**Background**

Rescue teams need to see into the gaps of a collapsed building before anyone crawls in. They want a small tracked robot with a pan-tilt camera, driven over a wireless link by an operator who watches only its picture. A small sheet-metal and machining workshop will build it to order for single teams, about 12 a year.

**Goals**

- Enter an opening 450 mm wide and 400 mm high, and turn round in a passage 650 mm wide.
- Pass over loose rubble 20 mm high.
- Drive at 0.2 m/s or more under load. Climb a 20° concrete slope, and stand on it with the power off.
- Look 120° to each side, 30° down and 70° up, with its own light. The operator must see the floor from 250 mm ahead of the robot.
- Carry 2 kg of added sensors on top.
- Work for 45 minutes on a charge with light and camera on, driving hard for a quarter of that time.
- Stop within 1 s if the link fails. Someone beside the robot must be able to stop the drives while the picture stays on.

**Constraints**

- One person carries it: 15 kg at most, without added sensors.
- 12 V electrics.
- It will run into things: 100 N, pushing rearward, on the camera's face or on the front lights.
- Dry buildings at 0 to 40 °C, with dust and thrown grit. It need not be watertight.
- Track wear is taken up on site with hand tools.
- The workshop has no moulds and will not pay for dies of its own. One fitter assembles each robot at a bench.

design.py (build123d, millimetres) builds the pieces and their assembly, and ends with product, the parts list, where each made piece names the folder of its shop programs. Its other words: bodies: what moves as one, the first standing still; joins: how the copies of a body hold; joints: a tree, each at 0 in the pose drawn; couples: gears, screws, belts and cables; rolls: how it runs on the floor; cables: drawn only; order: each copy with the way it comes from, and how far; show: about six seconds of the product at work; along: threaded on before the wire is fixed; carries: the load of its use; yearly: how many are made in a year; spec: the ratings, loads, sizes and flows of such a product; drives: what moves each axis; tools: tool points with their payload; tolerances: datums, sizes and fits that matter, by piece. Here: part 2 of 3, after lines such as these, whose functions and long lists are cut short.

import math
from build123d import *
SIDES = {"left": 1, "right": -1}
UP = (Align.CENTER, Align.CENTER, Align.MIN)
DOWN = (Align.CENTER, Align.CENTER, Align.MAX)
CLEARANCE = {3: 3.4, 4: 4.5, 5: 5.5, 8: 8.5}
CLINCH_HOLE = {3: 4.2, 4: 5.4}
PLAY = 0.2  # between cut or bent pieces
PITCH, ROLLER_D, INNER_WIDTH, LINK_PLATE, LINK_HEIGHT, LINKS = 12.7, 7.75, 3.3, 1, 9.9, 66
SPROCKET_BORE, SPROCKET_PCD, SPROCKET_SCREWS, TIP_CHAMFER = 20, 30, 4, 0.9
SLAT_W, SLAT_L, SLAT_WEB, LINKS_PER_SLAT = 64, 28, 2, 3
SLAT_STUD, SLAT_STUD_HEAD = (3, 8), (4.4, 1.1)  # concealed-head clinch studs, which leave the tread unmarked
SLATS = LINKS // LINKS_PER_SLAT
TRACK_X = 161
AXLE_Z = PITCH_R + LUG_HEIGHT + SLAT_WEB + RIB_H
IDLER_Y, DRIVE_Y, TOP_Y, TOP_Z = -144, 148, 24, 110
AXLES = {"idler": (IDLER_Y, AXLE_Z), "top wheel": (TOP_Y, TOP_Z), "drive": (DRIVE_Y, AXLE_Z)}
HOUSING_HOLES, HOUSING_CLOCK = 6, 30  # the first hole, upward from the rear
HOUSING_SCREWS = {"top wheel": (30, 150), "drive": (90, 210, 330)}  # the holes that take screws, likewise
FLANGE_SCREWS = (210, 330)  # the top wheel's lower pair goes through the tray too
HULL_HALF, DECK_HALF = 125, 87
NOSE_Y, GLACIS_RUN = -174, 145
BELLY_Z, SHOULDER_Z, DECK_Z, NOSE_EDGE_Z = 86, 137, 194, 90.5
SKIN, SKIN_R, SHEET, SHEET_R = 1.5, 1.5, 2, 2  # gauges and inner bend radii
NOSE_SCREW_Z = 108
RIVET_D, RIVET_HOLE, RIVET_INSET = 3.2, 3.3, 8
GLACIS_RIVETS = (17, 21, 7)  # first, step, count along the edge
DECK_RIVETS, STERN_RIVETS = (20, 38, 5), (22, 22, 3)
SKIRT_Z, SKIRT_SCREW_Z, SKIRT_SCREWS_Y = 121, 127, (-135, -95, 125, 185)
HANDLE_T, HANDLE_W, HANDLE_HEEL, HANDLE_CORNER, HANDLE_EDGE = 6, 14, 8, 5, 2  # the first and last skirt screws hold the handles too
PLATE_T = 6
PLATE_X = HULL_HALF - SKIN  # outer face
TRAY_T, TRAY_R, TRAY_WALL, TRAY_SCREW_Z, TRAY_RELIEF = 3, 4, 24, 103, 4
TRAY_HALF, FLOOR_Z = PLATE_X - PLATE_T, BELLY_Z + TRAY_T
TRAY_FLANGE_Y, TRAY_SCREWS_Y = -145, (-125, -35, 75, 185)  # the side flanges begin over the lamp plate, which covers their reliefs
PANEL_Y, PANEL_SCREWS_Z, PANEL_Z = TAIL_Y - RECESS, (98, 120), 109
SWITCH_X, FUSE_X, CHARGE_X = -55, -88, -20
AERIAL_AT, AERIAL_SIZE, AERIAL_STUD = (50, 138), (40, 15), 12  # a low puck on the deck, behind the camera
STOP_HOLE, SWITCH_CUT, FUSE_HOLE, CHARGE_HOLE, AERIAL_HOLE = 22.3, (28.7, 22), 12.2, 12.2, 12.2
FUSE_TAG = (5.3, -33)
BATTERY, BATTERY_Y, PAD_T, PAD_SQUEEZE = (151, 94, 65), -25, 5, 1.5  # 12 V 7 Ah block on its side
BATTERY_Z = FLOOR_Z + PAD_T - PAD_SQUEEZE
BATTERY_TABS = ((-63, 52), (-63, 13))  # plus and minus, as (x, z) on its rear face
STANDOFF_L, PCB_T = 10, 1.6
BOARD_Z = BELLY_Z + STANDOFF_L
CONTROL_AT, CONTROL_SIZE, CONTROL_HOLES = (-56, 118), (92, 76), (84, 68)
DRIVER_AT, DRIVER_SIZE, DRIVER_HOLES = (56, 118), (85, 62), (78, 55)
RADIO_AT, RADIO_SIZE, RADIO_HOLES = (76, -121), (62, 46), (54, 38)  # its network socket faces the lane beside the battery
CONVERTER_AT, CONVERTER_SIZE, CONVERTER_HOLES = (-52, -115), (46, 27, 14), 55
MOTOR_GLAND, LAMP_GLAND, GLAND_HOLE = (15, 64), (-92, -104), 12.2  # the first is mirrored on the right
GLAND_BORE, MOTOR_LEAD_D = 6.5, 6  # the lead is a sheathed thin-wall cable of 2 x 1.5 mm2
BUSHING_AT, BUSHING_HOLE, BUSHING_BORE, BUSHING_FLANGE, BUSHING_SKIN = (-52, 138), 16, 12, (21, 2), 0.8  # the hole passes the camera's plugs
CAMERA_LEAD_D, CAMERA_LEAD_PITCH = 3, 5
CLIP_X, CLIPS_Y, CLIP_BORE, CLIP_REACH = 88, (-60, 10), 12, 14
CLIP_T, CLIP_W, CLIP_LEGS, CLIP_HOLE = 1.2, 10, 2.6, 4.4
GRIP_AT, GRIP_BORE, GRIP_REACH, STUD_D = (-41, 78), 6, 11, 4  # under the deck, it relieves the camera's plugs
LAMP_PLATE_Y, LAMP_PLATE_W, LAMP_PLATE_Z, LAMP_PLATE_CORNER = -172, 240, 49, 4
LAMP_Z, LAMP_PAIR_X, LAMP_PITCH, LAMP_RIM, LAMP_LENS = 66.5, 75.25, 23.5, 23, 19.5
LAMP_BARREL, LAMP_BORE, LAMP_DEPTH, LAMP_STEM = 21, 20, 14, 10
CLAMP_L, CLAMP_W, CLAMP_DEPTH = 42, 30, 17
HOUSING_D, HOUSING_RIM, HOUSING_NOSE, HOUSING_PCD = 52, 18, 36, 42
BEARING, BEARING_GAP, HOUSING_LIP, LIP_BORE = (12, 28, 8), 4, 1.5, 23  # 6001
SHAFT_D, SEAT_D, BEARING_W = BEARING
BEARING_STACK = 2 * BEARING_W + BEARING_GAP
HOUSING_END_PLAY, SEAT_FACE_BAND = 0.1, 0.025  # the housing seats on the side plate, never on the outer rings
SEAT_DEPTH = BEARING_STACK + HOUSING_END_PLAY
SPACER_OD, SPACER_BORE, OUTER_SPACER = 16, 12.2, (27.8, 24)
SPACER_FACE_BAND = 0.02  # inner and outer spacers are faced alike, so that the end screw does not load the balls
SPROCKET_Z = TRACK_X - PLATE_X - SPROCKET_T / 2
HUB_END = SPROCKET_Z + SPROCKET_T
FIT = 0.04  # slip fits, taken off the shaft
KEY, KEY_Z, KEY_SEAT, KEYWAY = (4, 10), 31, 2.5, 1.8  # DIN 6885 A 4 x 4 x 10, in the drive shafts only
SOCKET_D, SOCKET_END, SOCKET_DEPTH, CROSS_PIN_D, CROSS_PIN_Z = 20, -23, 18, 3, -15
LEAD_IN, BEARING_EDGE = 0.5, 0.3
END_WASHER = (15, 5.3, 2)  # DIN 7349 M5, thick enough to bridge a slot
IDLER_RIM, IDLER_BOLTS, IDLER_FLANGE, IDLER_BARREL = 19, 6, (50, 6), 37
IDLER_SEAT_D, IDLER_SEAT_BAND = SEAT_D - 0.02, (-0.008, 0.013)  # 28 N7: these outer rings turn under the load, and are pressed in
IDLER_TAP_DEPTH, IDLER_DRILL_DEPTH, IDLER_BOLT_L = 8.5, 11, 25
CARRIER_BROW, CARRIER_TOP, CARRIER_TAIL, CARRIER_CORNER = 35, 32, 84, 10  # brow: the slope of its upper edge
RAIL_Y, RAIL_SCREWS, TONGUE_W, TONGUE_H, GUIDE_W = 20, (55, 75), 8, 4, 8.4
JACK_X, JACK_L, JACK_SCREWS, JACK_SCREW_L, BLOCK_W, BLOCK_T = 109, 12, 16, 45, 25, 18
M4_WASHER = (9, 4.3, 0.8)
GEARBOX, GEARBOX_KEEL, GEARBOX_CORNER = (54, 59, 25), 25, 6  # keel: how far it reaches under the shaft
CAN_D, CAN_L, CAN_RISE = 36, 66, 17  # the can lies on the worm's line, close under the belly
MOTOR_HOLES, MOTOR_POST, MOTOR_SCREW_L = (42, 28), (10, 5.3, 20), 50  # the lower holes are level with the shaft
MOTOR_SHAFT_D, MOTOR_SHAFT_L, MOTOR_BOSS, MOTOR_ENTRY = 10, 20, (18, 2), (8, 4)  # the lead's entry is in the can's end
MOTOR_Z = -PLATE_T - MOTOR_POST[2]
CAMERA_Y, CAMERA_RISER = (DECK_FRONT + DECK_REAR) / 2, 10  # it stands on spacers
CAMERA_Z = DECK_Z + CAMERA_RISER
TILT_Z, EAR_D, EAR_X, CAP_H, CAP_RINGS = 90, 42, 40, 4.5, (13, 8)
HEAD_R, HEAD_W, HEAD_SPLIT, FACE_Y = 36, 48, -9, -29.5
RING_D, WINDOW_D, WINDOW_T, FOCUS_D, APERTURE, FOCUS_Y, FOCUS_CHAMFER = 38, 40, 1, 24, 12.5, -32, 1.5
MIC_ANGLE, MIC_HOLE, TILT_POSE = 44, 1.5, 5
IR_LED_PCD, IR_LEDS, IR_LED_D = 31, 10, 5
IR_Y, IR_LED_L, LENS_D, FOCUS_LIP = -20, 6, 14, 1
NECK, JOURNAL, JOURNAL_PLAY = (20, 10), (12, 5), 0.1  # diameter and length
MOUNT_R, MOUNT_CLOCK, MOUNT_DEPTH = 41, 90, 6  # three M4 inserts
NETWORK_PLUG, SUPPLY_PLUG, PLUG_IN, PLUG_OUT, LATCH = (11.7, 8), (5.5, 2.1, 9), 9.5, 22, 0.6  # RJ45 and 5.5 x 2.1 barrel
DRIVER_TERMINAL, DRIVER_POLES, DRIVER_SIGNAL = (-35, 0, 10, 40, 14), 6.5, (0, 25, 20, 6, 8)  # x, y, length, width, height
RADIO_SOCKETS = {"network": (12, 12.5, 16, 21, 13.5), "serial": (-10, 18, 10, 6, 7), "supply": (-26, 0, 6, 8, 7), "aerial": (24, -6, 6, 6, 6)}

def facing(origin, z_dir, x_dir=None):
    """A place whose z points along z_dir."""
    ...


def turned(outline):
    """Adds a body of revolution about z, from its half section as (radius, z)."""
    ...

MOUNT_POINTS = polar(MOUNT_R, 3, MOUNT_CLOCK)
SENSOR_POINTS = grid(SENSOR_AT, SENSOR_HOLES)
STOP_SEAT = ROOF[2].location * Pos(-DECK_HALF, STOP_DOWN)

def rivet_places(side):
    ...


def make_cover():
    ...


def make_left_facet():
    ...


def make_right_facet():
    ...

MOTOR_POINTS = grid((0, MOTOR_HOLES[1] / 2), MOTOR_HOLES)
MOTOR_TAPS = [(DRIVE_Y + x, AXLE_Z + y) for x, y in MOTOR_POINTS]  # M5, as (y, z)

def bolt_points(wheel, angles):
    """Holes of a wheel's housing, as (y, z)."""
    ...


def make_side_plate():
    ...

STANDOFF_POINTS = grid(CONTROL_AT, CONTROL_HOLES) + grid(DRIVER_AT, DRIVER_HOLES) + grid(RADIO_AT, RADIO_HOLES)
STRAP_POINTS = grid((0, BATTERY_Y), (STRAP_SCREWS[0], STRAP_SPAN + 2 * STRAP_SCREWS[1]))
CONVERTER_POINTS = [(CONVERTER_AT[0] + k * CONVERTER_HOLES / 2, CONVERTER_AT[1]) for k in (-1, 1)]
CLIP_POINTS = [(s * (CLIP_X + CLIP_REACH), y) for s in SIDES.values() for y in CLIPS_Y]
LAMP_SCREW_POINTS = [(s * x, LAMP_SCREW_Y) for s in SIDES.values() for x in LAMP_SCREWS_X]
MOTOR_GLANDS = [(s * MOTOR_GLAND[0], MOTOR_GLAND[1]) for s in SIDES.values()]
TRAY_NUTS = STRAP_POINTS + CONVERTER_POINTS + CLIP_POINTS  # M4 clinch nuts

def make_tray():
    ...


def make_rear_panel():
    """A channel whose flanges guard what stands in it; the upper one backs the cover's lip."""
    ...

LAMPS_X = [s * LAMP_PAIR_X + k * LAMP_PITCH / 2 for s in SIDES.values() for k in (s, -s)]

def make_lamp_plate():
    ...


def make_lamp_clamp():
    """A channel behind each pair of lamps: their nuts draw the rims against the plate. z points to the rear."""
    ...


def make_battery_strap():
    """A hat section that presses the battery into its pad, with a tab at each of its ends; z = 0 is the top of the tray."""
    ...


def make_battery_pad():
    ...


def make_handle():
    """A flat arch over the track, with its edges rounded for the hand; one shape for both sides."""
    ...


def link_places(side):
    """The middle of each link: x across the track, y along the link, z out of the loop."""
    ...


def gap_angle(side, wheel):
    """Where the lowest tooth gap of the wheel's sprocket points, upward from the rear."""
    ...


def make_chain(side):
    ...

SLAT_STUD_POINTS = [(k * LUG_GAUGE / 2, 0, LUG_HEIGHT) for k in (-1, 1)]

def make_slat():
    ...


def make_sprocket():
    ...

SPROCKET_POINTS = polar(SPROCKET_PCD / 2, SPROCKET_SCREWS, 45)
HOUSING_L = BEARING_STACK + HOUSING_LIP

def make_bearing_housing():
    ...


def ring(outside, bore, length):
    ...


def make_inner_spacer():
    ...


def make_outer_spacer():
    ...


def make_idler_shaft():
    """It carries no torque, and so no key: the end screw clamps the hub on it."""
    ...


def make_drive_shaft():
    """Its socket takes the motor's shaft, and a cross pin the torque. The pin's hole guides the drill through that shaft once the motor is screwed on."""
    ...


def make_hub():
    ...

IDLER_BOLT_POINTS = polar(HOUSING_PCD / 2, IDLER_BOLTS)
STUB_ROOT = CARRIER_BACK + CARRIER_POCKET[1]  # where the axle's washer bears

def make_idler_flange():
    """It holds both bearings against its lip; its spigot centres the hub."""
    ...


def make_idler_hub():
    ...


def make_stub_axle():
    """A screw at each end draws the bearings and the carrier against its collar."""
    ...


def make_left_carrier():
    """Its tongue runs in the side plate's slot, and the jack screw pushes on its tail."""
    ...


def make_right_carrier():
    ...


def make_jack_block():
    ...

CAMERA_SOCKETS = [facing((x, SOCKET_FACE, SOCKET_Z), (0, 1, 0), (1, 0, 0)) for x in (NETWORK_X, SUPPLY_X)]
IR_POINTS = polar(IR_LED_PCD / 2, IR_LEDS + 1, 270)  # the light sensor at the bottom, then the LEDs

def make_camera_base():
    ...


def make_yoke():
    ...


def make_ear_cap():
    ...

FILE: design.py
def ball(keep):
    """The head's form about the tilt axis, in front of its seam or behind it."""
    with BuildPart() as form:
        Sphere(HEAD_R, rotation=(0, 90, 0))
        Box(HEAD_W, 3 * HEAD_R, 3 * HEAD_R, mode=Mode.INTERSECT)
        split(bisect_by=Plane.XZ.offset(-HEAD_SPLIT), keep=keep)
    return form.part


def on_face(y):
    """A place on the lens's axis, with z forward and y up."""
    return facing((0, y, 0), (0, -1, 0), (1, 0, 0))


def make_head_front():
    with BuildPart() as shell:
        add(ball(Keep.TOP))
        split(bisect_by=Plane.XZ.offset(-FACE_Y), keep=Keep.BOTTOM)
        for y, d in ((IR_Y + PCB_T, RING_D), (FACE_Y + WINDOW_T, WINDOW_D)):
            with Locations(on_face(y)):
                Cylinder(d / 2, HEAD_R, align=UP, mode=Mode.SUBTRACT)
        with Locations(Rot(90 + MIC_ANGLE, 0, 0) * Pos(0, 0, HEAD_R)):
            Hole(MIC_HOLE / 2, 2)
    return shell.part


def make_head_rear():
    with BuildPart() as shell:
        add(ball(Keep.BOTTOM))
        with Locations(*[facing((s * HEAD_W / 2, 0, 0), (s, 0, 0)) for s in SIDES.values()]):
            Hole(JOURNAL[0] / 2 + JOURNAL_PLAY / 2, JOURNAL[1])
    return shell.part


def make_window():
    return ring(WINDOW_D, FOCUS_D + 2 * PLAY, WINDOW_T)


def make_infrared_board():
    """z = 0 is its front, with the light sensor."""
    with BuildPart() as board:
        Cylinder(RING_D / 2, PCB_T, align=DOWN)
        with Locations(IR_POINTS[0]):
            Cylinder(IR_LED_D / 2, IR_LED_L, align=UP)
    return board.part


def make_infrared_led():
    with BuildPart() as led:
        Cylinder(IR_LED_D / 2, IR_LED_L, align=UP)
        with Locations((0, 0, IR_LED_L)):
            Sphere(IR_LED_D / 2 - 0.1)
    return led.part


def make_focus_ring():
    """z = 0 stands on the infrared board."""
    r, front = FOCUS_D / 2, IR_Y - FOCUS_Y
    with BuildPart() as focus:
        turned([(LENS_D / 2, 0), (r, 0), (r, front - FOCUS_CHAMFER), (r - FOCUS_CHAMFER, front), (APERTURE / 2, front), (APERTURE / 2, front - FOCUS_LIP), (LENS_D / 2, front - FOCUS_LIP)])
    return focus.part


def make_lens():
    front = IR_Y - FOCUS_Y - FOCUS_LIP
    with BuildPart() as lens:
        turned([(0, 0), (LENS_D / 2, 0), (LENS_D / 2, front), (4, front), (2.5, front - 1.2), (1.5, front - 0.7), (0, front - 0.5)])
    return lens.part


def make_network_plug():
    """z = 0 is the socket's face."""
    wide, high = NETWORK_PLUG
    with BuildPart() as plug:
        with Locations((0, 0, -PLUG_IN)):
            Box(wide, high, PLUG_OUT, align=UP)
        with BuildSketch(Plane.YZ):  # latch
            Polygon((high / 2, 1 - PLUG_IN), (high / 2 + LATCH, -2), (high / 2, -2), align=None)
        extrude(amount=wide / 4, both=True)
        with Locations((0, 0, PLUG_OUT)):  # boot
            Cone(high / 2, CAMERA_LEAD_D - 0.5, PLUG_IN, align=DOWN)
    return plug.part


def make_supply_plug():
    barrel, pin, grip = [d / 2 for d in SUPPLY_PLUG]
    with BuildPart() as plug:
        turned([(0, 0), (pin, 0), (pin, -PLUG_IN), (barrel, -PLUG_IN), (barrel, 0), (grip, 0), (grip, PLUG_OUT - PLUG_IN), (CAMERA_LEAD_D - 0.5, PLUG_OUT), (0, PLUG_OUT)])
    return plug.part


# ======== Circuit boards, bare
def bare_board(size, holes, d):
    with BuildPart() as board:
        with BuildSketch():
            RectangleRounded(*size, 2)
            with GridLocations(*holes, 2, 2):
                Circle(d / 2, mode=Mode.SUBTRACT)
        extrude(amount=PCB_T)
    return board.part


def make_control_board():
    return bare_board(CONTROL_SIZE, CONTROL_HOLES, 3.2)


# ======== Fasteners and bearings, bought
CAP_HEAD = {4: (7, 4, 3), 5: (8.5, 5, 4)}  # ISO 4762: diameter, height, key
BUTTON_HEAD = {3: (5.7, 1.65, 2), 4: (7.6, 2.2, 2.5)}  # ISO 7380


def socket_screw(section, top, key):
    with BuildPart() as screw:
        turned(section)
        with BuildSketch(Plane.XY.offset(top)):
            RegularPolygon(key / 2, 6, major_radius=False)
        extrude(amount=-0.55 * key, mode=Mode.SUBTRACT)
    return screw.part


def shank(d, length):
    return [(0, -length), (0.38 * d, -length), (d / 2, 0.12 * d - length), (d / 2, 0)]


def make_cap_screw(d, length):
    head, high, key = CAP_HEAD[d]
    return socket_screw([*shank(d, length), (head / 2, 0), (head / 2, 0.9 * high), (0.45 * head, high), (0, high)], high, key)


def make_button_screw(d, length):
    head, high, key = BUTTON_HEAD[d]
    return socket_screw([*shank(d, length), (head / 2, 0), (head / 2, 0.15 * high), (0.43 * head, 0.55 * high), (0.28 * head, high), (0, high)], high, key)


def make_jack_screw():
    with BuildPart() as bolt:
        turned([*shank(5, JACK_SCREW_L), (0, 0)])
        with BuildSketch():
            RegularPolygon(8 / 2, 6, major_radius=False)
        extrude(amount=3.5)
    return bolt.part


def make_nut(d, flats, height):
    with BuildPart() as nut:
        with BuildSketch():
            RegularPolygon(flats / 2, 6, major_radius=False)
            Circle(d / 2, mode=Mode.SUBTRACT)
        extrude(amount=height)
    return nut.part


def make_clinch_nut():
    with BuildPart() as nut:
        turned([(2, -0.9), (CLINCH_HOLE[4] / 2, -0.9), (CLINCH_HOLE[4] / 2, 0), (3.95, 0), (3.95, 2), (2, 2)])
    return nut.part


def make_spring_pin(d, length):
    with BuildPart() as pin:
        turned([(0.3 * d, -length / 2), (0.42 * d, -length / 2), (d / 2, 0.2 * d - length / 2), (d / 2, length / 2 - 0.2 * d), (0.42 * d, length / 2), (0.3 * d, length / 2)])
    return pin.part


def make_rivet():
    """A blind rivet as set through two skins, with the stub of its mandrel."""
    r, grip = RIVET_D / 2, -2 * SKIN
    with BuildPart() as rivet:
        turned([(0, 0.4), (1, 0.4), (1, 1.3), (2.3, 1), (3.3, 0.4), (3.3, 0), (r, 0), (r, grip), (2.3, grip - 0.6), (2.3, grip - 1.6), (r, grip - 3.2), (0, grip - 3.2)])
    return rivet.part


def make_slat_stud():
    """z = 0 is the face of the slat's web, in which its head is sunk."""
    # Pressing it in makes the web flow into an undercut in the head, which holds it and is not drawn
    head, high = SLAT_STUD_HEAD
    with BuildPart() as stud:
        turned([*shank(*SLAT_STUD), (head / 2, 0), (head / 2, high), (0, high)])
    return stud.part


def make_slat_nut():
    """ISO 10511 M3, with the collar of its nylon ring."""
    with BuildPart() as nut:
        add(make_nut(3, 5.5, 2.4))
        turned([(1.5, 2.4), (2.6, 2.4), (2.6, 3.4), (2.2, 4), (1.5, 4)])
    return nut.part


def make_key():
    with BuildPart() as key:
        with BuildSketch():
            SlotOverall(KEY[1], KEY[0])
        extrude(amount=KEY[0])
    return key.part


def make_inner_ring(bore, outside, width):
    r, land, c = bore / 2, bore / 2 + 0.16 * (outside - bore), BEARING_EDGE
    with BuildPart() as inner:
        turned([(r + c, 0), (land, 0), (land, width), (r + c, width), (r, width - c), (r, c)])
    return inner.part


def make_outer_ring(bore, outside, width):
    """With its balls and both seals, which stand back from the faces."""
    r, c = outside / 2, BEARING_EDGE
    inside, land = bore / 2 + 0.16 * (outside - bore) + 0.05, r - 0.13 * (outside - bore)
    with BuildPart() as outer:
        turned([(inside, c), (land, c), (land, 0), (r - c, 0), (r, c), (r, width - c), (r - c, width), (land, width), (land, width - c), (inside, width - c)])
    return outer.part


def make_bushing():
    """A blind grommet, slit to go round the camera's leads, which pierce its skin."""
    r, bore, rim, high = BUSHING_HOLE / 2, BUSHING_BORE / 2, BUSHING_FLANGE[0] / 2, BUSHING_FLANGE[1]
    with BuildPart() as bushing:
        turned([(0, high), (rim, high), (rim, 0), (r, 0), (r, -SKIN), (rim, -SKIN), (rim, -SKIN - high), (bore, -SKIN - high), (bore, high - BUSHING_SKIN), (0, high - BUSHING_SKIN)])
        fillet(bushing.edges().filter_by(GeomType.CIRCLE).group_by(SortBy.RADIUS)[-1], 0.4 * high)
        with GridLocations(CAMERA_LEAD_PITCH, 0, 2, 1):
            Hole(CAMERA_LEAD_D / 2)
    return bushing.part


def make_gland():
    with BuildPart() as gland:
        turned([(GLAND_BORE / 2, -8), (6, -8), (6, 5.5), (8.35, 5.5), (8.35, 16), (7.95, 17.1), (6, 22), (GLAND_BORE / 2, 22)])
        add(make_nut(12, 15, 3.5))
    return gland.part


def make_cable_clip(bore, reach):
    """A nylon P-clip; the cable runs along y above the origin, and the screw is at x = reach."""
    r, bend, upper, end = (bore + CLIP_T) / 2, 1 + CLIP_T / 2, CLIP_LEGS - CLIP_T / 2, reach + CLIP_W / 2
    fall = math.degrees(math.asin((r + CLIP_T / 2 - upper - bend) / (r + bend)))
    heel = (r + bend) * math.cos(math.radians(fall))
    with BuildPart() as clip:
        with BuildLine(Plane.XZ) as path:
            Line((end, CLIP_T / 2), (0, CLIP_T / 2))
            CenterArc((0, r + CLIP_T / 2), r, -90, -270 - fall)
            CenterArc((heel, upper + bend), bend, 180 - fall, 90 + fall)
            Line((heel, upper), (end, upper))
        with BuildSketch(Plane((end, 0, CLIP_T / 2), (0, 1, 0), (-1, 0, 0))):
            Rectangle(CLIP_W, CLIP_T)
        sweep(path=path.line)
        with Locations((reach, 0)):
            Hole(CLIP_HOLE / 2)
        fillet(clip.edges().filter_by(Axis.Z).group_by(Axis.X)[-1], 0.4 * CLIP_W)
    return clip.part


# ======== Motors, lamps and electrics, bought
def make_gearbox():
    """z = 0 is its middle; either face mounts it."""
    with BuildPart() as gearbox:
        with BuildSketch():
            with Locations((0, -GEARBOX_KEEL)):
                RectangleRounded(*GEARBOX[:2], GEARBOX_CORNER, align=(Align.CENTER, Align.MIN))
            with Locations(*MOTOR_POINTS):
                Circle(CLEARANCE[5] / 2, mode=Mode.SUBTRACT)
        extrude(amount=GEARBOX[2] / 2, both=True)
        Cylinder(MOTOR_BOSS[0] / 2, GEARBOX[2] + 2 * MOTOR_BOSS[1])
        Hole(MOTOR_SHAFT_D / 2 + 0.05)
    return gearbox.part


MOTOR_OUTLET = (-GEARBOX[0] / 2 - CAN_L - MOTOR_ENTRY[1], CAN_RISE, 0)


def make_motor_can():
    with BuildPart() as can:
        with Locations(facing((-GEARBOX[0] / 2, CAN_RISE, 0), (-1, 0, 0), (0, 0, 1))):
            Cylinder(CAN_D / 2, CAN_L, align=UP)
            fillet(can.edges().group_by(Axis.X)[0], 2)
            Cylinder(MOTOR_ENTRY[0] / 2, CAN_L + MOTOR_ENTRY[1], align=UP)
    return can.part


def make_motor_shaft():
    """z = 0 is the gearbox's mounting face."""
    with BuildPart() as shaft:
        r, root = (MOTOR_SHAFT_D - FIT) / 2, -GEARBOX[2] - MOTOR_BOSS[1]
        turned([(0, root), (r, root), (r, MOTOR_SHAFT_L - LEAD_IN), (r - LEAD_IN, MOTOR_SHAFT_L), (0, MOTOR_SHAFT_L)])
        with Locations((0, 0, CROSS_PIN_Z - MOTOR_Z)):
            Cylinder(CROSS_PIN_D / 2, SOCKET_D, rotation=(0, 90, 0), mode=Mode.SUBTRACT)
    return shaft.part


def make_lamp_body():
    """z = 0 is the lamp plate's face; the rim is rolled over the lens, and the leads leave through the M8 stem."""
    end = -LAMP_DEPTH - LAMP_STEM
    with BuildPart() as body:
        turned([(LAMP_LENS / 2, 0.8), (LAMP_RIM / 2 - 0.4, 0.8), (LAMP_RIM / 2, 0.4), (LAMP_RIM / 2, 0), (LAMP_BARREL / 2, 0), (LAMP_BARREL / 2, -LAMP_DEPTH), (4, -LAMP_DEPTH), (4, end),
                (0, end), (0, -7), (LAMP_BORE / 2, -7), (LAMP_BORE / 2, 0.4), (LAMP_LENS / 2, 0.4)])
    return body.part


def make_lamp_reflector():
    with BuildPart() as reflector:
        turned([(LAMP_BORE / 2, -0.4), (LAMP_BORE / 2, -6), (3.6, -6), (3.6, -4.8), (7, -2.8), (LAMP_LENS / 2 - 0.4, -0.4)])
    return reflector.part


def make_lamp_emitter():
    with BuildPart() as emitter:
        with Locations((0, 0, -6)):
            Cylinder(LAMP_BORE / 2, 1, align=DOWN)
            Cylinder(2.7, 3.5, align=UP)
        fillet(emitter.edges().group_by(Axis.Z)[-1], 2)
    return emitter.part


def make_lamp_lens():
    with BuildPart() as lens:
        Cylinder(LAMP_BORE / 2, 0.8)
    return lens.part


def make_battery():
    with BuildPart() as battery:
        Box(*BATTERY, align=UP)
        fillet(battery.edges().filter_by(Axis.Y), 2)
        with Locations(*[(x, BATTERY[1] / 2 + 3, z) for x, z in BATTERY_TABS]):
            Box(10, 6, 6.3)
    return battery.part


def module_board(size, holes, blocks):
    """A bought board with its larger parts, each as (x, y, length, width, height)."""
    with BuildPart() as module:
        add(bare_board(size, holes, 3.2))
        for x, y, *block in blocks:
            with Locations((x, y, PCB_T)):
                Box(*block, align=UP)
    return module.part


def make_motor_driver():
    transistors = [(x, y, 6.5, 10, 2.3) for x in (-14, -4, 6, 16) for y in (-8, 8)]
    with BuildPart() as driver:
        add(module_board(DRIVER_SIZE, DRIVER_HOLES, [DRIVER_TERMINAL, DRIVER_SIGNAL, *transistors]))
        with Locations((30, -9, PCB_T), (30, 9, PCB_T)):
            Cylinder(6.25, 16, align=UP)
    return driver.part


def make_radio():
    return module_board(RADIO_SIZE, RADIO_HOLES, [(-6, -4, 26, 20, 3.5), *RADIO_SOCKETS.values()])


def make_converter():
    with BuildPart() as converter:
        Box(*CONVERTER_SIZE, align=UP)
        fillet(converter.edges().filter_by(Axis.Z), 2)
        with BuildSketch():
            SlotCenterToCenter(CONVERTER_HOLES, 11)
            with GridLocations(CONVERTER_HOLES, 0, 2, 1):
                Circle(CLEARANCE[4] / 2, mode=Mode.SUBTRACT)
        extrude(amount=2.5)
    return converter.part


def make_stop_body():
    """Panel parts have z = 0 on the panel's outer face."""
    with BuildPart() as body:
        turned([(0, -13), (11, -13), (11, 0), (14.75, 0), (14.75, 10), (13.75, 11), (9.2, 11), (9.2, 5), (0, 5)])
    return body.part


def make_stop_head():
    with BuildPart() as head:
        with Locations((0, 0, 20)):
            Cylinder(15, 19, align=UP)
            fillet(head.edges().group_by(Axis.Z)[-1], 9)
            Cylinder(9.15, 10, align=DOWN)
    return head.part


def make_stop_contacts():
    with BuildPart() as contacts:
        with Locations((0, 0, -13)):
            Box(29.5, 29.5, 6, align=DOWN)
            Box(38, 9.7, 34, align=DOWN)
    return contacts.part


def make_main_switch():
    long, wide = SWITCH_CUT[0] - 0.5, SWITCH_CUT[1] - 0.3
    with BuildPart() as switch:
        Box(31, 25, 2.2, align=UP)
        Box(long, wide, 17, align=DOWN)
        with BuildSketch(Plane.XZ):  # snap wedges
            Polygon((long / 2, -SHEET), (long / 2 + 0.7, -SHEET), (long / 2, -11), align=None)
            mirror(about=Plane.YZ)
        extrude(amount=4.8, both=True)
        with BuildSketch(Plane.XZ):  # rocker
            Polygon((-13, 2.2), (13, 2.2), (12, 6.5), (0, 3), (-13, 2.8), align=None)
        extrude(amount=10, both=True)
        with Locations((5, 0, -17)), GridLocations(10, 11, 2, 2):
            Box(0.8, 6.3, 9, align=DOWN)
    return switch.part


def make_fuse_holder():
    with BuildPart() as holder:
        turned([(0, -42), (1.5, -42), (1.5, -36), (4.5, -36), (4.5, -12), (6, -12), (6, 0), (7.5, 0), (7.5, 3), (6.5, 3), (6.5, 11), (5.5, 12), (0, 12)])
        with Locations((0, 0, FUSE_TAG[1])):  # side tag
            Box(FUSE_TAG[0], 2.8, 0.8, align=(Align.MIN, Align.CENTER, Align.CENTER))
    return holder.part


def make_charge_socket():
    with BuildPart() as socket:
        turned([(0, -14), (6, -14), (6, 0), (6.9, 0), (6.9, 1.5), (6.4, 2), (3.15, 2), (3.15, -8), (1.2, -8), (1.2, 1), (0, 1)])
        with Locations((0, 0, -14)), GridLocations(8, 0, 2, 1):
            Box(0.4, 2.2, 4.5, align=DOWN)
    return socket.part


def make_aerial():
    """A screw-down puck; its lead leaves through the stud."""
    with BuildPart() as aerial:
        Cylinder(AERIAL_SIZE[0] / 2, AERIAL_SIZE[1], align=UP)
        fillet(aerial.edges().group_by(Axis.Z)[-1], AERIAL_SIZE[1] / 2)
        Cylinder(12 / 2, AERIAL_STUD, align=DOWN)
    return aerial.part


def make_disc(d, length):
    with BuildPart() as disc:
        Cylinder(d / 2, length, align=UP)
    return disc.part


# ======== Places
def on_plate(side, y, z):
    """On the outer face of a side plate: z points outward and x to the rear."""
    return facing((SIDES[side] * PLATE_X, y, z), (SIDES[side], 0, 0), (0, 1, 0))


def inboard(place, x, y, z):
    """A screw that goes in from the inboard side."""
    return place * Pos(x, y, z) * Rot(180, 0, 0)


def on_panel(x):
    return facing((x, PANEL_Y, PANEL_Z), (0, 1, 0), (0, 0, 1))


WHEELS = [(side, name) for side in SIDES for name in AXLES]
UNITS = [(side, name) for side, name in WHEELS if name != "idler"]  # these turn on a shaft in a fixed housing
TURNING = {(side, name): on_plate(side, *AXLES[name]) * Rot(0, 0, SIDES[side] * gap_angle(side, name)) for side, name in WHEELS}
HOUSINGS = [on_plate(side, *AXLES[name]) * Rot(0, 0, HOUSING_CLOCK) for side, name in UNITS]
SPINDLES = [TURNING[unit] for unit in UNITS]
DRIVE_SPINDLES, IDLERS = [[TURNING[side, name] for side in SIDES] for name in ("drive", "idler")]
STUBS = [on_plate(side, *AXLES["idler"]) for side in SIDES]
RAILS = [on_plate(side, IDLER_Y, AXLE_Z + RAIL_Y) for side in SIDES]
MOTORS = [facing((s * (PLATE_X + MOTOR_Z - GEARBOX[2] / 2), *AXLES["drive"]), (1, 0, 0), (0, 1, 0)) for s in SIDES.values()]
POSTS = [on_plate(side, y, z) * Pos(0, 0, MOTOR_Z) for side in SIDES for y, z in MOTOR_TAPS]
OUTER_SEATS = [*HOUSINGS, *[place * Pos(0, 0, HOUSING_LIP) for place in IDLERS]]  # where each pair of bearings begins
INNER_SEATS = [*SPINDLES, *[place * Pos(0, 0, HOUSING_LIP) for place in STUBS]]
SHAFT_ENDS = [*[place * Pos(0, 0, HUB_END) for place in SPINDLES], *[place * Pos(0, 0, HOUSING_L) for place in STUBS], *[inboard(place, 0, 0, STUB_ROOT) for place in STUBS]]
SLAT_PLACES = [Pos(s * TRACK_X, 0, 0) * place for side, s in SIDES.items() for place in link_places(side)[::LINKS_PER_SLAT]]
NOSE_SCREWS = [facing((s * (PLATE_X - PLATE_T / 2), NOSE_Y, NOSE_SCREW_Z), (0, -1, 0)) for s in SIDES.values()]
SKIRT_SCREWS = {side: [facing((s * HULL_HALF, y, SKIRT_SCREW_Z), (s, 0, 0)) for y in SKIRT_SCREWS_Y] for side, s in SIDES.items()}
TRAY_SCREWS = {side: [facing((s * (TRAY_HALF - TRAY_T), y, TRAY_SCREW_Z), (-s, 0, 0)) for y in TRAY_SCREWS_Y] for side, s in SIDES.items()}
FLANGE_SCREW_PLACES = {side: [inboard(on_plate(side, y, z), 0, 0, -PLATE_T - TRAY_T) for y, z in bolt_points("top wheel", FLANGE_SCREWS)] for side in SIDES}
SWITCH = on_panel(SWITCH_X) * Rot(0, 0, 90)
LAMPS = [facing((x, LAMP_PLATE_Y, LAMP_Z), (0, -1, 0)) for x in LAMPS_X]
CAMERA = Pos(0, CAMERA_Y, CAMERA_Z)
GRIP = facing((*GRIP_AT, DECK_Z - SKIN), (0, 0, -1), (1, 0, 0))
TRUNNION = CAMERA * Pos(0, 0, TILT_Z)
HEAD = TRUNNION * Rot(-TILT_POSE, 0, 0)
FLIP = Rot(180, 0, 0)
GLANDS = [*[Pos(x, y, FLOOR_Z) for x, y in MOTOR_GLANDS], Pos(*LAMP_GLAND, BELLY_Z) * FLIP]  # the motors' stand inside, so that their leads stay close under the belly

if __name__ == "__main__":
    side_plate, slat, housing, hub, sprocket = make_side_plate(), make_slat(), make_bearing_housing(), make_hub(), make_sprocket()
    idler_shaft, drive_shaft, inner_spacer, outer_spacer = make_idler_shaft(), make_drive_shaft(), make_inner_spacer(), make_outer_spacer()
    inner_ring, outer_ring, key, rivet = make_inner_ring(*BEARING), make_outer_ring(*BEARING), make_key(), make_rivet()
    idler_flange, idler_hub, stub_axle, slat_stud, slat_nut = make_idler_flange(), make_idler_hub(), make_stub_axle(), make_slat_stud(), make_slat_nut()
    jack_block, lamp_clamp, ear_cap, end_washer = make_jack_block(), make_lamp_clamp(), make_ear_cap(), ring(*END_WASHER)
    m4x10, m5x20 = make_cap_screw(4, 10), make_cap_screw(5, 20)
    button_m3x6, button_m4x8, button_m4x25 = make_button_screw(3, 6), make_button_screw(4, 8), make_button_screw(4, IDLER_BOLT_L)
    assembly = Compound(children=[
        Location() * make_tray(),  # Tray-1
        *[Pos(s * (PLATE_X - PLATE_T / 2), 0, 0) * side_plate for s in SIDES.values()],  # Side plate
        *[place * m4x10 for side in SIDES for place in TRAY_SCREWS[side]],  # Tray screw
        Location() * make_cover(),  # Cover-1
        Location() * make_left_facet(),  # Left facet-1
        Location() * make_right_facet(),  # Right facet-1
        *[place * rivet for s in SIDES.values() for place in rivet_places(s)],  # Rivet
        *[place * m4x10 for place in NOSE_SCREWS],  # Nose screw
        *[place * button_m4x8 for side in SIDES for place in SKIRT_SCREWS[side][1:-1]],  # Skirt screw
        *[Pos(s * (HULL_HALF + HANDLE_T / 2), 0, 0) * make_handle() for s in SIDES.values()],  # Handle
        *[place * Pos(0, 0, HANDLE_T) * make_button_screw(4, 16) for side in SIDES for place in (SKIRT_SCREWS[side][0], SKIRT_SCREWS[side][-1])],  # Handle screw
        *[Pos(x, y, DECK_Z - SKIN) * FLIP * make_clinch_nut() for x, y in SENSOR_POINTS],  # Deck nut
        *[Pos(x, y, DECK_Z) * button_m4x8 for x, y in SENSOR_POINTS],  # Deck screw
        *[place * housing for place in HOUSINGS],  # Bearing housing
        *[place * Pos(0, 0, z) * outer_ring for place in OUTER_SEATS for z in (0, BEARING_W + BEARING_GAP)],  # Wheel bearing outer ring
        *[place * Pos(0, 0, z) * inner_ring for place in INNER_SEATS for z in (0, BEARING_W + BEARING_GAP)],  # Wheel bearing inner ring
        *[place * Pos(0, 0, BEARING_W) * outer_spacer for place in OUTER_SEATS],  # Outer spacer
        *[place * Pos(0, 0, z) * inner_spacer for places, z in ((INNER_SEATS, BEARING_W), (SPINDLES, BEARING_STACK)) for place in places],  # Inner spacer
        *[TURNING[side, "top wheel"] * idler_shaft for side in SIDES],  # Idler shaft
        *[place * drive_shaft for place in DRIVE_SPINDLES],  # Drive shaft
        *[place * facing((SHAFT_D / 2 - KEY_SEAT, 0, KEY_Z), (1, 0, 0), (0, 0, 1)) * key for place in DRIVE_SPINDLES],  # Key
        *[place * hub for place in SPINDLES],  # Hub
        *[place * idler_flange for place in IDLERS],  # Idler flange
        *[place * idler_hub for place in IDLERS],  # Idler hub
        *[inboard(place, x, y, 0) * button_m4x25 for place in IDLERS for x, y in IDLER_BOLT_POINTS],  # Idler bolt
        *[place * Pos(0, 0, SPROCKET_Z) * sprocket for place in TURNING.values()],  # Sprocket
        *[place * Pos(x, y, HUB_END) * m4x10 for place in TURNING.values() for x, y in SPROCKET_POINTS],  # Sprocket screw
        *[place * end_washer for place in SHAFT_ENDS],  # End washer
        *[place * Pos(0, 0, END_WASHER[2]) * make_cap_screw(5, 10) for place in SHAFT_ENDS],  # End screw
        *[inboard(on_plate(side, y, z), 0, 0, -PLATE_T) * m5x20 for side in SIDES for name, angles in HOUSING_SCREWS.items() for y, z in bolt_points(name, angles)],  # Housing screw
        *[place * m5x20 for side in SIDES for place in FLANGE_SCREW_PLACES[side]],  # Flange screw
        *[place * stub_axle for place in STUBS],  # Stub axle
        STUBS[0] * make_left_carrier(),  # Left axle carrier-1
        STUBS[1] * make_right_carrier(),  # Right axle carrier-1
        *[place * Pos(x, 0, 0) * end_washer for place in RAILS for x in RAIL_SCREWS],  # Slot washer
        *[place * Pos(x, 0, END_WASHER[2]) * m5x20 for place in RAILS for x in RAIL_SCREWS],  # Slot screw
        *[place * Pos(JACK_X, 0, -PLATE_T - BLOCK_T / 2) * jack_block for place in RAILS],  # Jack block
        *[inboard(place, JACK_X, k * JACK_SCREWS / 2, -PLATE_T - BLOCK_T) * ring(*M4_WASHER) for place in RAILS for k in (-1, 1)],  # Jack block washer
        *[inboard(place, JACK_X, k * JACK_SCREWS / 2, -PLATE_T - BLOCK_T - M4_WASHER[2]) * button_m4x25 for place in RAILS for k in (-1, 1)],  # Jack block screw
        *[place * facing((CARRIER_TAIL + JACK_SCREW_L, 0, -PLATE_T - BLOCK_T / 2), (1, 0, 0)) * make_jack_screw() for place in RAILS],  # Jack screw
        *[place * facing((JACK_X + JACK_L / 2, 0, -PLATE_T - BLOCK_T / 2), (1, 0, 0), (0, 1, 0)) * make_nut(5, 8, 4.7) for place in RAILS],  # Jack nut
        *[place * make_gearbox() for place in MOTORS],  # Gearbox
        *[place * make_motor_can() for place in MOTORS],  # Drive motor
        *[place * Pos(0, 0, MOTOR_Z) * make_motor_shaft() for place in DRIVE_SPINDLES],  # Gearbox shaft
        *[place * ring(*MOTOR_POST) for place in POSTS],  # Motor post
        *[inboard(place, 0, 0, -GEARBOX[2]) * make_cap_screw(5, MOTOR_SCREW_L) for place in POSTS],  # Motor screw
        *[place * facing((0, 0, CROSS_PIN_Z), (1, 0, 0)) * make_spring_pin(CROSS_PIN_D, SOCKET_D) for place in DRIVE_SPINDLES],  # Cross pin
        Pos(TRACK_X, 0, 0) * make_chain("left"),  # Left chain-1
        Pos(-TRACK_X, 0, 0) * make_chain("right"),  # Right chain-1
        *[place * slat for place in SLAT_PLACES],  # Slat
        *[place * Pos(*point) * slat_stud for place in SLAT_PLACES for point in SLAT_STUD_POINTS],  # Slat stud
        *[place * Pos(*point) * FLIP * Pos(0, 0, LINK_PLATE) * slat_nut for place in SLAT_PLACES for point in SLAT_STUD_POINTS],  # Lug nut
        Location() * make_lamp_plate(),  # Lamp plate-1
        *[Pos(x, y, BELLY_Z - SHEET) * FLIP * make_clinch_nut() for x, y in LAMP_SCREW_POINTS],  # Clinch nut
        *[Pos(x, y, FLOOR_Z) * button_m4x8 for x, y in LAMP_SCREW_POINTS],  # Lamp plate screw
        *[place * make_lamp_body() for place in LAMPS],  # Lamp body
        *[place * make_lamp_reflector() for place in LAMPS],  # Lamp reflector
        *[place * make_lamp_emitter() for place in LAMPS],  # Lamp emitter
        *[place * make_lamp_lens() for place in LAMPS],  # Lamp lens
        *[facing((s * LAMP_PAIR_X, LAMP_PLATE_Y, LAMP_Z), (0, 1, 0), (1, 0, 0)) * lamp_clamp for s in SIDES.values()],  # Lamp clamp
        *[inboard(place, 0, 0, -CLAMP_DEPTH) * make_nut(8, 13, 4) for place in LAMPS],  # Lamp nut
        *[Pos(x, y, BELLY_Z) * FLIP * make_clinch_nut() for x, y in TRAY_NUTS],  # Tray nut
        Pos(0, BATTERY_Y, FLOOR_Z) * make_battery_pad(),  # Battery pad-1
        Pos(0, BATTERY_Y, BATTERY_Z) * make_battery(),  # Battery-1

        Pos(0, BATTERY_Y, FLOOR_Z) * make_battery_strap(),  # Battery strap-1
        *[Pos(x, y, FLOOR_Z + SHEET) * m4x10 for x, y in STRAP_POINTS],  # Strap screw
        *[Pos(x, y, BELLY_Z) * ring(CLINCH_HOLE[3], 3, STANDOFF_L) for x, y in STANDOFF_POINTS],  # Standoff
        Pos(*CONTROL_AT, BOARD_Z) * make_control_board(),  # Control board-1
        Pos(*DRIVER_AT, BOARD_Z) * make_motor_driver(),  # Motor driver-1
        Pos(*RADIO_AT, BOARD_Z) * make_radio(),  # Radio module-1
        *[Pos(x, y, BOARD_Z + PCB_T) * button_m3x6 for x, y in STANDOFF_POINTS],  # Board screw
        Pos(*CONVERTER_AT, FLOOR_Z) * make_converter(),  # Converter-1
        *[Pos(x, y, FLOOR_Z + 2.5) * m4x10 for x, y in CONVERTER_POINTS],  # Converter screw
        *[Pos(x, y, FLOOR_Z) * Rot(0, 0, 0 if x > 0 else 180) * Pos(-CLIP_REACH, 0, 0) * make_cable_clip(CLIP_BORE, CLIP_REACH) for x, y in CLIP_POINTS],  # Cable clip
        *[Pos(x, y, FLOOR_Z + CLIP_LEGS) * m4x10 for x, y in CLIP_POINTS],  # Clip screw
        *[place * make_gland() for place in GLANDS],  # Cable gland
        *[place * Pos(0, 0, -TRAY_T - 5) * make_nut(12, 15, 5) for place in GLANDS],  # Gland nut
        Location() * make_rear_panel(),  # Rear panel-1
        *[facing((s * (PLATE_X - PLATE_T / 2), PANEL_Y, z), (0, 1, 0)) * m4x10 for s in SIDES.values() for z in PANEL_SCREWS_Z],  # Panel screw
        STOP_SEAT * make_stop_body(),  # Stop button body-1
        STOP_SEAT * make_stop_head(),  # Stop button head-1
        STOP_SEAT * Pos(0, 0, -SKIN - 6) * ring(29, 22, 6),  # Stop button nut-1
        STOP_SEAT * make_stop_contacts(),  # Stop button contacts-1
        SWITCH * make_main_switch(),  # Main switch-1
        on_panel(FUSE_X) * make_fuse_holder(),  # Fuse holder-1
        on_panel(FUSE_X) * Pos(0, 0, -SHEET - 4) * make_nut(12, 14, 4),  # Fuse holder nut-1
        on_panel(CHARGE_X) * make_charge_socket(),  # Charge socket-1
        on_panel(CHARGE_X) * Pos(0, 0, -SHEET - 4) * make_nut(12, 14, 4),  # Charge socket nut-1
        Pos(*AERIAL_AT, DECK_Z) * make_aerial(),  # Aerial-1
        Pos(*AERIAL_AT, DECK_Z - SKIN - 4) * make_nut(12, 14, 4),  # Aerial nut-1
        Pos(*BUSHING_AT, DECK_Z) * make_bushing(),  # Deck bushing-1
        GRIP * Pos(0, 0, -SKIN) * make_disc(STUD_D, 10),  # Grip stud-1
        GRIP * Pos(-GRIP_REACH, 0, 0) * make_cable_clip(GRIP_BORE, GRIP_REACH),  # Cable grip-1
        GRIP * Pos(0, 0, CLIP_LEGS) * make_nut(4, 7, 5),  # Grip nut-1
        *[CAMERA * Pos(x, y, -CAMERA_RISER) * ring(8, 4.2, CAMERA_RISER) for x, y in MOUNT_POINTS],  # Camera spacer
        *[CAMERA * Pos(x, y, -CAMERA_RISER - SKIN) * FLIP * make_cap_screw(4, 16) for x, y in MOUNT_POINTS],  # Camera screw
        CAMERA * make_camera_base(),  # Camera base-1
        CAMERA * make_yoke(),  # Yoke-1
        *[TRUNNION * facing((s * EAR_X, 0, 0), (s, 0, 0)) * ear_cap for s in SIDES.values()],  # Ear cap
        HEAD * make_head_rear(),  # Head rear-1
        HEAD * make_head_front(),  # Head front-1
        HEAD * on_face(FACE_Y + WINDOW_T) * make_window(),  # Window-1
        HEAD * on_face(IR_Y) * make_infrared_board(),  # Infrared board-1
        *[HEAD * on_face(IR_Y) * Pos(x, y, 0) * make_infrared_led() for x, y in IR_POINTS[1:]],  # Infrared LED
        HEAD * on_face(IR_Y) * make_lens(),  # Camera lens-1
        HEAD * on_face(IR_Y) * make_focus_ring(),  # Focus ring-1
        CAMERA * CAMERA_SOCKETS[0] * make_network_plug(),  # Network plug-1
        CAMERA * CAMERA_SOCKETS[1] * make_supply_plug(),  # Supply plug-1
    ])


# ======== The product
def made(folder, material, finish):
    return {"folder": folder, "material": material, "finish": finish}


def bought(name, material, finish, grams, *threads):
    return {"bought": name, "material": material, "finish": finish, "grams": grams, **({"threads": list(threads)} if threads else {})}


def standard(name, finish="stainless steel"):
    return {"bought": name, "finish": finish}


def thread(male, d, pitch, z0, z1, x=0, y=0):
    return {"male": male, "d": d, "pitch": pitch, "from": [x, y, z0], "to": [x, y, z1]}


def copies(piece, count, index=0):
    """The names of the index-th lot of count copies."""
    return [f"{piece}-{index * count + k + 1}" for k in range(count)]


def xyz(place, point=(0, 0, 0)):
    return [round(v, 3) for v in (place * Pos(*point)).position]


def way(place, direction=(0, 0, 1)):
    return [round(v, 5) for v in (place * Pos(*direction)).position - place.position]


def put(names, source=None, travel=40, **more):
    return {"put": [names] if isinstance(names, str) else names, **({"from": list(source), "travel": travel} if source else {}), **more}


SOFT_ALU, HARD_ALU, WHITE = "aluminium 5052-H32", "aluminium 6061-T6", "#f4f0f2 plastic"
# Of 50 W taken in, 35 reach the gears and 16 the shaft: at 45 % the worm locks, and holds the robot on a slope without power
WORM_MOTOR = "self-locking worm gear motor 12 V 50 W, 80 rpm idle, 2.5 N m at 60 rpm, shaft 10 mm, with thermal cut-out"
CHAIN = f"attachment roller chain 081 (1/2 x 1/8), K1 lugs on every third link, {LINKS} pitches with connecting link"
LAMP = "LED lamp 12 V 3 W, 23 mm, M8 stem"
STOP = "latching emergency stop switch for a 22 mm hole, 1 NC, 10 A"
FUSE = "panel fuse holder M12 with 16 A slow fuse"
CHARGE = "charging socket 5.5 x 2.5 with M12 neck, 5 A"
P_CLIP = "nylon P-clip {} mm, 10 wide, M4, black"
AERIAL = "screw-mount puck aerial 2.4 GHz, 40 x 15, M12 stud, with coaxial lead"
IP_CAMERA = "pan-tilt network camera 5 V 5 W, with two geared stepper motors, infrared ring and microphone"

PIECES = {
    "Tray": made("tray", SOFT_ALU, "aluminium"),
    "Side plate": made("side_plate", HARD_ALU, "aluminium"),
    "Handle": made("handle", HARD_ALU, "aluminium"),
    "Cover": made("cover", SOFT_ALU, "aluminium"),
    "Left facet": made("left_facet", SOFT_ALU, "aluminium"),
    "Right facet": made("right_facet", SOFT_ALU, "aluminium"),
    "Rear panel": made("rear_panel", SOFT_ALU, "aluminium"),
    "Lamp plate": made("lamp_plate", SOFT_ALU, "aluminium"),
    "Lamp clamp": made("lamp_clamp", SOFT_ALU, "aluminium"),
    "Battery strap": made("battery_strap", SOFT_ALU, "aluminium"),
    "Battery pad": made("battery_pad", "foam", "black foam"),
    "Bearing housing": made("bearing_housing", HARD_ALU, "aluminium"),
    "Outer spacer": made("outer_spacer", HARD_ALU, "aluminium"),
    "Inner spacer": made("inner_spacer", "stainless steel 303", "stainless steel"),
    "Idler shaft": made("idler_shaft", "steel C45", "blackened steel"),
    "Drive shaft": made("drive_shaft", "steel C45", "blackened steel"),
    "Hub": made("hub", "steel C45", "blackened steel"),
    "Sprocket": made("sprocket", "steel C45", "blackened steel"),
    "Jack block": made("jack_block", "mild steel S235", "blackened steel"),
    "Idler flange": made("idler_flange", HARD_ALU, "aluminium"),
    "Idler hub": made("idler_hub", HARD_ALU, "black anodised"),
    "Stub axle": made("stub_axle", "steel C45", "blackened steel"),
    **{f"{side.title()} axle carrier": made(f"{side}_carrier", HARD_ALU, "black anodised") for side in SIDES},
    "Slat": made("slat", "aluminium 6063-T6", "aluminium"),
    "Control board": made("control_board", "FR4", "green plastic"),
    **{name: standard("ISO4762 M4x10") for name in ("Tray screw", "Sprocket screw", "Strap screw", "Converter screw", "Clip screw", "Nose screw", "Panel screw")},
    **{name: standard("ISO4762 M5x20") for name in ("Housing screw", "Flange screw", "Slot screw")},
    **{name: standard("ISO7380 M4x8") for name in ("Skirt screw", "Lamp plate screw", "Deck screw")},
    **{name: standard(f"ISO7380 M4x{IDLER_BOLT_L}") for name in ("Idler bolt", "Jack block screw")},
    "Camera screw": standard("ISO4762 M4x16"),
    "Handle screw": standard("ISO7380 M4x16"),
    "End screw": standard("ISO4762 M5x10"),
    "Jack screw": standard(f"ISO4017 M5x{JACK_SCREW_L}"),
    "Board screw": standard("ISO7380 M3x6"),
    "Motor screw": standard(f"ISO4762 M5x{MOTOR_SCREW_L}"),
    "Lug nut": standard("ISO10511 M3", "blackened steel"),
    "Jack nut": standard("ISO4032 M5"),
    "Jack block washer": standard("ISO7089 M4"),
    **{name: standard("CLINCH M4", "zinc steel") for name in ("Clinch nut", "Tray nut", "Deck nut")},
    "Standoff": standard(f"STANDOFF M3x{STANDOFF_L}", "zinc steel"),
    **{f"Wheel bearing {name} ring": standard("BEARING 6001", "steel") for name in ("inner", "outer")},
    **{name: bought("heavy washer DIN 7349 M5, 15 x 2", "stainless steel", "stainless steel", 2.45) for name in ("End washer", "Slot washer")},
    "Key": bought("parallel key DIN6885 A 4 x 4 x 10, steel C45", "steel C45", "bright steel", 1.15),
    "Slat stud": bought("concealed-head self-clinching stud M3 x 8, for a blind hole 4.4 x 1.1", "stainless steel", "stainless steel", 0.5, thread(True, 3, 0.5, -0.5, -SLAT_STUD[1])),
    "Cross pin": bought("slotted spring pin ISO 8752 3 x 20", "spring steel", "blackened steel", 0.7),
    "Rivet": {**bought("dome head pop rivet ISO 15977 3.2 x 6, for a grip of 3", "aluminium", "aluminium", 0.3), "set": True},
    "Motor post": bought("aluminium round spacer M5 x 20, plain, outside 10", "aluminium", "aluminium", 3.05),
    "Camera spacer": bought("aluminium round spacer M4 x 10, plain, outside 8", "aluminium", "black anodised aluminium", 1),
    "Cable clip": bought(P_CLIP.format(CLIP_BORE), "PA6", "black plastic", 0.95),
    "Cable grip": bought(P_CLIP.format(GRIP_BORE), "PA6", "black plastic", 0.65),
    "Grip stud": standard("STUD M4x10", "zinc steel"),
    "Grip nut": standard("ISO10511 M4"),
    "Cable gland": standard("GLAND M12", "black plastic"),
    "Gland nut": bought("gland locknut M12 x 1.5, brass", "brass", "nickel", 3, thread(False, 12, 1.5, 0, 5)),
    "Deck bushing": bought("rubber grommet, blind, for a 16 mm hole, 16 x 12, 1.5 mm panel", "rubber", "black rubber", 1.5),
    **{f"{side.title()} chain": bought(CHAIN, "steel", "grey steel", 295) for side in SIDES},
    "Gearbox": bought(WORM_MOTOR, "aluminium and steel", "black paint", 260),
    "Drive motor": bought(WORM_MOTOR, "steel", "black paint", 280),
    "Gearbox shaft": bought(WORM_MOTOR, "steel", "steel", 30),
    "Lamp body": bought(LAMP, "aluminium", "#3a3438 paint", 9, thread(True, 8, 1.25, -LAMP_DEPTH - LAMP_STEM, -LAMP_DEPTH)),
    "Lamp reflector": bought(LAMP, "PC", "#cfc6ba paint", 1),
    "Lamp emitter": bought(LAMP, "aluminium and silicone", "#e6d23c plastic", 0.8),
    "Lamp lens": bought(LAMP, "PC", "clear", 0.3),
    "Lamp nut": standard("ISO4035 M8"),
    "Battery": bought("sealed lead-acid battery 12 V 7 Ah, 151 x 65 x 94", "lead and ABS", "#26282b plastic", 2200),
    "Motor driver": bought("dual H-bridge motor driver module 5 to 30 V, 2 x 10 A, with current sense outputs, limit set to 7 A", "FR4", "#8a1c24 plastic", 50),
    "Radio module": bought("wireless router module 2.4 GHz, 5 V 1.5 W, with serial port and Ethernet", "FR4", "#1d4f91 plastic", 25),
    "Converter": bought("potted DC-DC converter module 12 V to 5 V 3 A, with screw terminals", "ABS", "black plastic", 35),
    "Stop button body": bought(STOP, "PA6", "yellow plastic", 14, thread(True, 22, 1.5, -0.5, -13)),
    "Stop button head": bought(STOP, "PA6", "red plastic", 9),
    "Stop button nut": bought(STOP, "PA6", "grey plastic", 4, thread(False, 22, 1.5, 0, 6)),
    "Stop button contacts": bought(STOP, "PA6", "grey plastic", 17),
    "Main switch": bought("rectangular rocker switch 31 x 25, cut-out 28.5 x 22, 2-pole, 16 A", "PA6", "black plastic", 14.5),
    "Fuse holder": bought(FUSE, "bakelite", "black plastic", 10, thread(True, 12, 1, 0, -12)),
    "Fuse holder nut": bought(FUSE, "brass", "nickel", 2, thread(False, 12, 1, 0, 4)),
    "Charge socket": bought(CHARGE, "PA6", "black plastic", 2.6, thread(True, 12, 1, 0, -14)),
    "Charge socket nut": bought(CHARGE, "brass", "nickel", 2, thread(False, 12, 1, 0, 4)),
    "Aerial": bought(AERIAL, "ABS", "black plastic", 30, thread(True, 12, 1, 0, -AERIAL_STUD)),
    "Aerial nut": bought(AERIAL, "brass", "nickel", 2, thread(False, 12, 1, 0, 4)),
    "Camera base": bought(IP_CAMERA, "ABS", WHITE, 150, *[thread(False, 4, 0.7, 0, MOUNT_DEPTH, x, y) for x, y in MOUNT_POINTS]),
    "Yoke": bought(IP_CAMERA, "ABS", WHITE, 40),
    "Ear cap": bought(IP_CAMERA, "ABS", WHITE, 4),
    "Head rear": bought(IP_CAMERA, "ABS", WHITE, 60),
    "Head front": bought(IP_CAMERA, "ABS", WHITE, 25),
    "Window": bought(IP_CAMERA, "acrylic", "clear", 1),
    "Infrared board": bought(IP_CAMERA, "FR4", "#8c8680 plastic", 3.5),
    "Infrared LED": bought(IP_CAMERA, "epoxy", "#e4e0e0 plastic", 0.2),
    "Camera lens": bought(IP_CAMERA, "glass and ABS", "black plastic", 3),
    "Focus ring": bought(IP_CAMERA, "ABS", WHITE, 3),
    "Network plug": bought("RJ45 plug with boot, on a slim patch cable", "PC", "blue plastic", 2.5),
    "Supply plug": bought("DC plug 5.5 x 2.1, on a two-core lead", "PVC", "black plastic", 3),
}

OUT = {side: [s, 0, 0] for side, s in SIDES.items()}
IN = {side: [-s, 0, 0] for side, s in SIDES.items()}
ABOVE, BELOW, FRONT, REAR = [0, 0, 1], [0, 0, -1], [0, -1, 0], [0, 1, 0]
WHEEL_NAMES = [f"{side} {name}" for side, name in WHEELS]
SHAFTS = ["Idler shaft-1", "Drive shaft-1", "Idler shaft-2", "Drive shaft-2"]
RIVETS = GLACIS_RIVETS[2], DECK_RIVETS[2], STERN_RIVETS[2]


def toothed(wheel):
    i = WHEELS.index(wheel)
    return [f"Sprocket-{i + 1}", *copies("Sprocket screw", SPROCKET_SCREWS, i)]


BODIES = {
    "hull": ["Tray-1"],
    **{f"{side} idler": [f"Idler flange-{i + 1}", f"Idler hub-{i + 1}", *copies("Idler bolt", IDLER_BOLTS, i), *toothed((side, "idler")),
                         *copies("Wheel bearing outer ring", 2, len(UNITS) + i), f"Outer spacer-{len(UNITS) + i + 1}"] for i, side in enumerate(SIDES)},
    **{f"{side} {name}": [SHAFTS[i], *(f"{piece}-{i + 1}" for piece in ("Hub", "End washer", "End screw", "Inner spacer")), f"Inner spacer-{len(WHEELS) + i + 1}",
                          *toothed((side, name)), *copies("Wheel bearing inner ring", 2, i),
                          *(f"{piece}-{i // 2 + 1}" for piece in ("Key", "Gearbox shaft", "Cross pin") if name == "drive")] for i, (side, name) in enumerate(UNITS)},
    "yoke": ["Yoke-1", *copies("Ear cap", 2)],
    "head": ["Head rear-1", "Head front-1", "Window-1", "Infrared board-1", *copies("Infrared LED", IR_LEDS), "Camera lens-1", "Focus ring-1"],
}

# Every machine screw and nut without a nylon insert is set with medium thread locker, which no join lists
JOINS = [
    *[[name, f"Slat-{n + 1}", "press"] for n in range(2 * SLATS) for name in copies("Slat stud", 2, n)],
    *[[f"Cross pin-{k}", f"Drive shaft-{k}", "press"] for k in (1, 2)],
    *[[name, f"Idler flange-{i + 1}", "press"] for i in range(len(SIDES)) for name in copies("Wheel bearing outer ring", 2, len(UNITS) + i)],
    *[[name, "Tray-1", "press"] for name in copies("Standoff", len(STANDOFF_POINTS)) + copies("Tray nut", len(TRAY_NUTS))],
    *[[name, "Lamp plate-1", "press"] for name in copies("Clinch nut", 4)],
    *[[name, "Cover-1", "press"] for name in copies("Deck nut", len(SENSOR_POINTS))],
    ["Main switch-1", "Rear panel-1", "snap"], ["Battery pad-1", "Tray-1", "glue"], ["Deck bushing-1", "Cover-1", "snap"], ["Grip stud-1", "Cover-1", "press"],
    ["Network plug-1", "Camera base-1", "snap"], ["Supply plug-1", "Camera base-1", "press"],  # the socket's spring contact grips the barrel, and is not drawn
]


def held_faces(band, *faces):
    """Plane faces of a turned piece, each given as (radius, z) and held to plus or minus band."""
    return [{"at": [r, 0, z], "place": band} for r, z in faces]


LIP_R, RIM_R = (SEAT_D + LIP_BORE) / 4, HOUSING_D / 2 - 2 * LEAD_IN
TOLERANCES = {
    "Idler flange": {"datums": [[RIM_R, 0, IDLER_RIM], [IDLER_SEAT_D / 2, 0, HOUSING_L / 2]],
                     "features": [{"at": [IDLER_SEAT_D / 2, 0, HOUSING_L / 2], "size": list(IDLER_SEAT_BAND)}, *held_faces(SEAT_FACE_BAND, (RIM_R, IDLER_RIM), (LIP_R, HOUSING_LIP))]},
    "Bearing housing": {"features": held_faces(SEAT_FACE_BAND, (RIM_R, 0), (LIP_R, SEAT_DEPTH))},
    **{name: {"features": held_faces(SPACER_FACE_BAND, (r, 0), (r, BEARING_GAP))} for name, r in (("Inner spacer", (SPACER_OD + SPACER_BORE) / 4), ("Outer spacer", sum(OUTER_SPACER) / 4))},
}


def bearing(k):
    return [f"Wheel bearing outer ring-{k}", f"Wheel bearing inner ring-{k}"]


def wheel_unit(i):
    (side, name), k = UNITS[i], i + 1
    keying = [put(f"Key-{i // 2 + 1}", way(SPINDLES[i], (1, 0, 0)))] if name == "drive" else []
    return {"group": f"{side} {name} unit", "steps": [
        put(f"Bearing housing-{k}"), put(bearing(2 * k), IN[side]), put([f"Outer spacer-{k}", f"Inner spacer-{k}"], IN[side]), put(bearing(2 * k - 1), IN[side]),
        put(SHAFTS[i], IN[side], 60), put(f"Inner spacer-{len(WHEELS) + k}", OUT[side]), *keying, put(f"Hub-{k}", OUT[side]),
        put(f"End washer-{k}", OUT[side]), put(f"End screw-{k}", OUT[side])]}


def idler_unit(i, side):
    """The wheel is bolted up first; its end screw goes in through the hub."""
    k, seat, root, out, back = i + 1, len(UNITS) + i + 1, len(WHEELS) + i + 1, OUT[side], IN[side]
    return [{"group": f"{side} idler wheel", "steps": [
                put(f"Idler flange-{k}"), put(bearing(2 * seat - 1), out), put([f"Outer spacer-{seat}", f"Inner spacer-{seat}"], out), put(bearing(2 * seat), out),
                put(f"Idler hub-{k}", out), put(copies("Idler bolt", IDLER_BOLTS, i), back)]},
            {"group": f"{side} idler unit", "steps": [
                put(f"{side.title()} axle carrier-1"), put(f"Stub axle-{k}", out), put(f"End washer-{root}", back), put(f"End screw-{root}", back),
                put(f"@{side} idler wheel", out), put(f"End washer-{seat}", out), put(f"End screw-{seat}", out)]}]


def side_frame(i, side):
    k, out, back = i + 1, OUT[side], IN[side]
    return [*idler_unit(i, side), wheel_unit(2 * i), wheel_unit(2 * i + 1),
            {"group": f"{side} jack", "steps": [put(f"Jack screw-{k}"), put(f"Jack nut-{k}", FRONT, 50), put(f"Jack block-{k}", FRONT, 50)]},
            {"group": f"{side} frame", "steps": [
                put(f"Side plate-{k}"), *[put(f"@{side} {name} unit", out, 50) for name in HOUSING_SCREWS], put(copies("Housing screw", sum(map(len, HOUSING_SCREWS.values())), i), back),
                put(f"@{side} idler unit", back, 60), put(copies("Slot washer", 2, i), out), put(copies("Slot screw", 2, i), out),
                put(f"@{side} jack", back), put(copies("Jack block washer", 2, i), back), put(copies("Jack block screw", 2, i), back), put(copies("Motor post", 4, i), back),
                put([f"Gearbox-{k}", f"Drive motor-{k}", f"Gearbox shaft-{k}"], back), put(copies("Motor screw", 4, i), back, 80), put(f"Cross pin-{k}", way(DRIVE_SPINDLES[i], (1, 0, 0)), 50)]}]
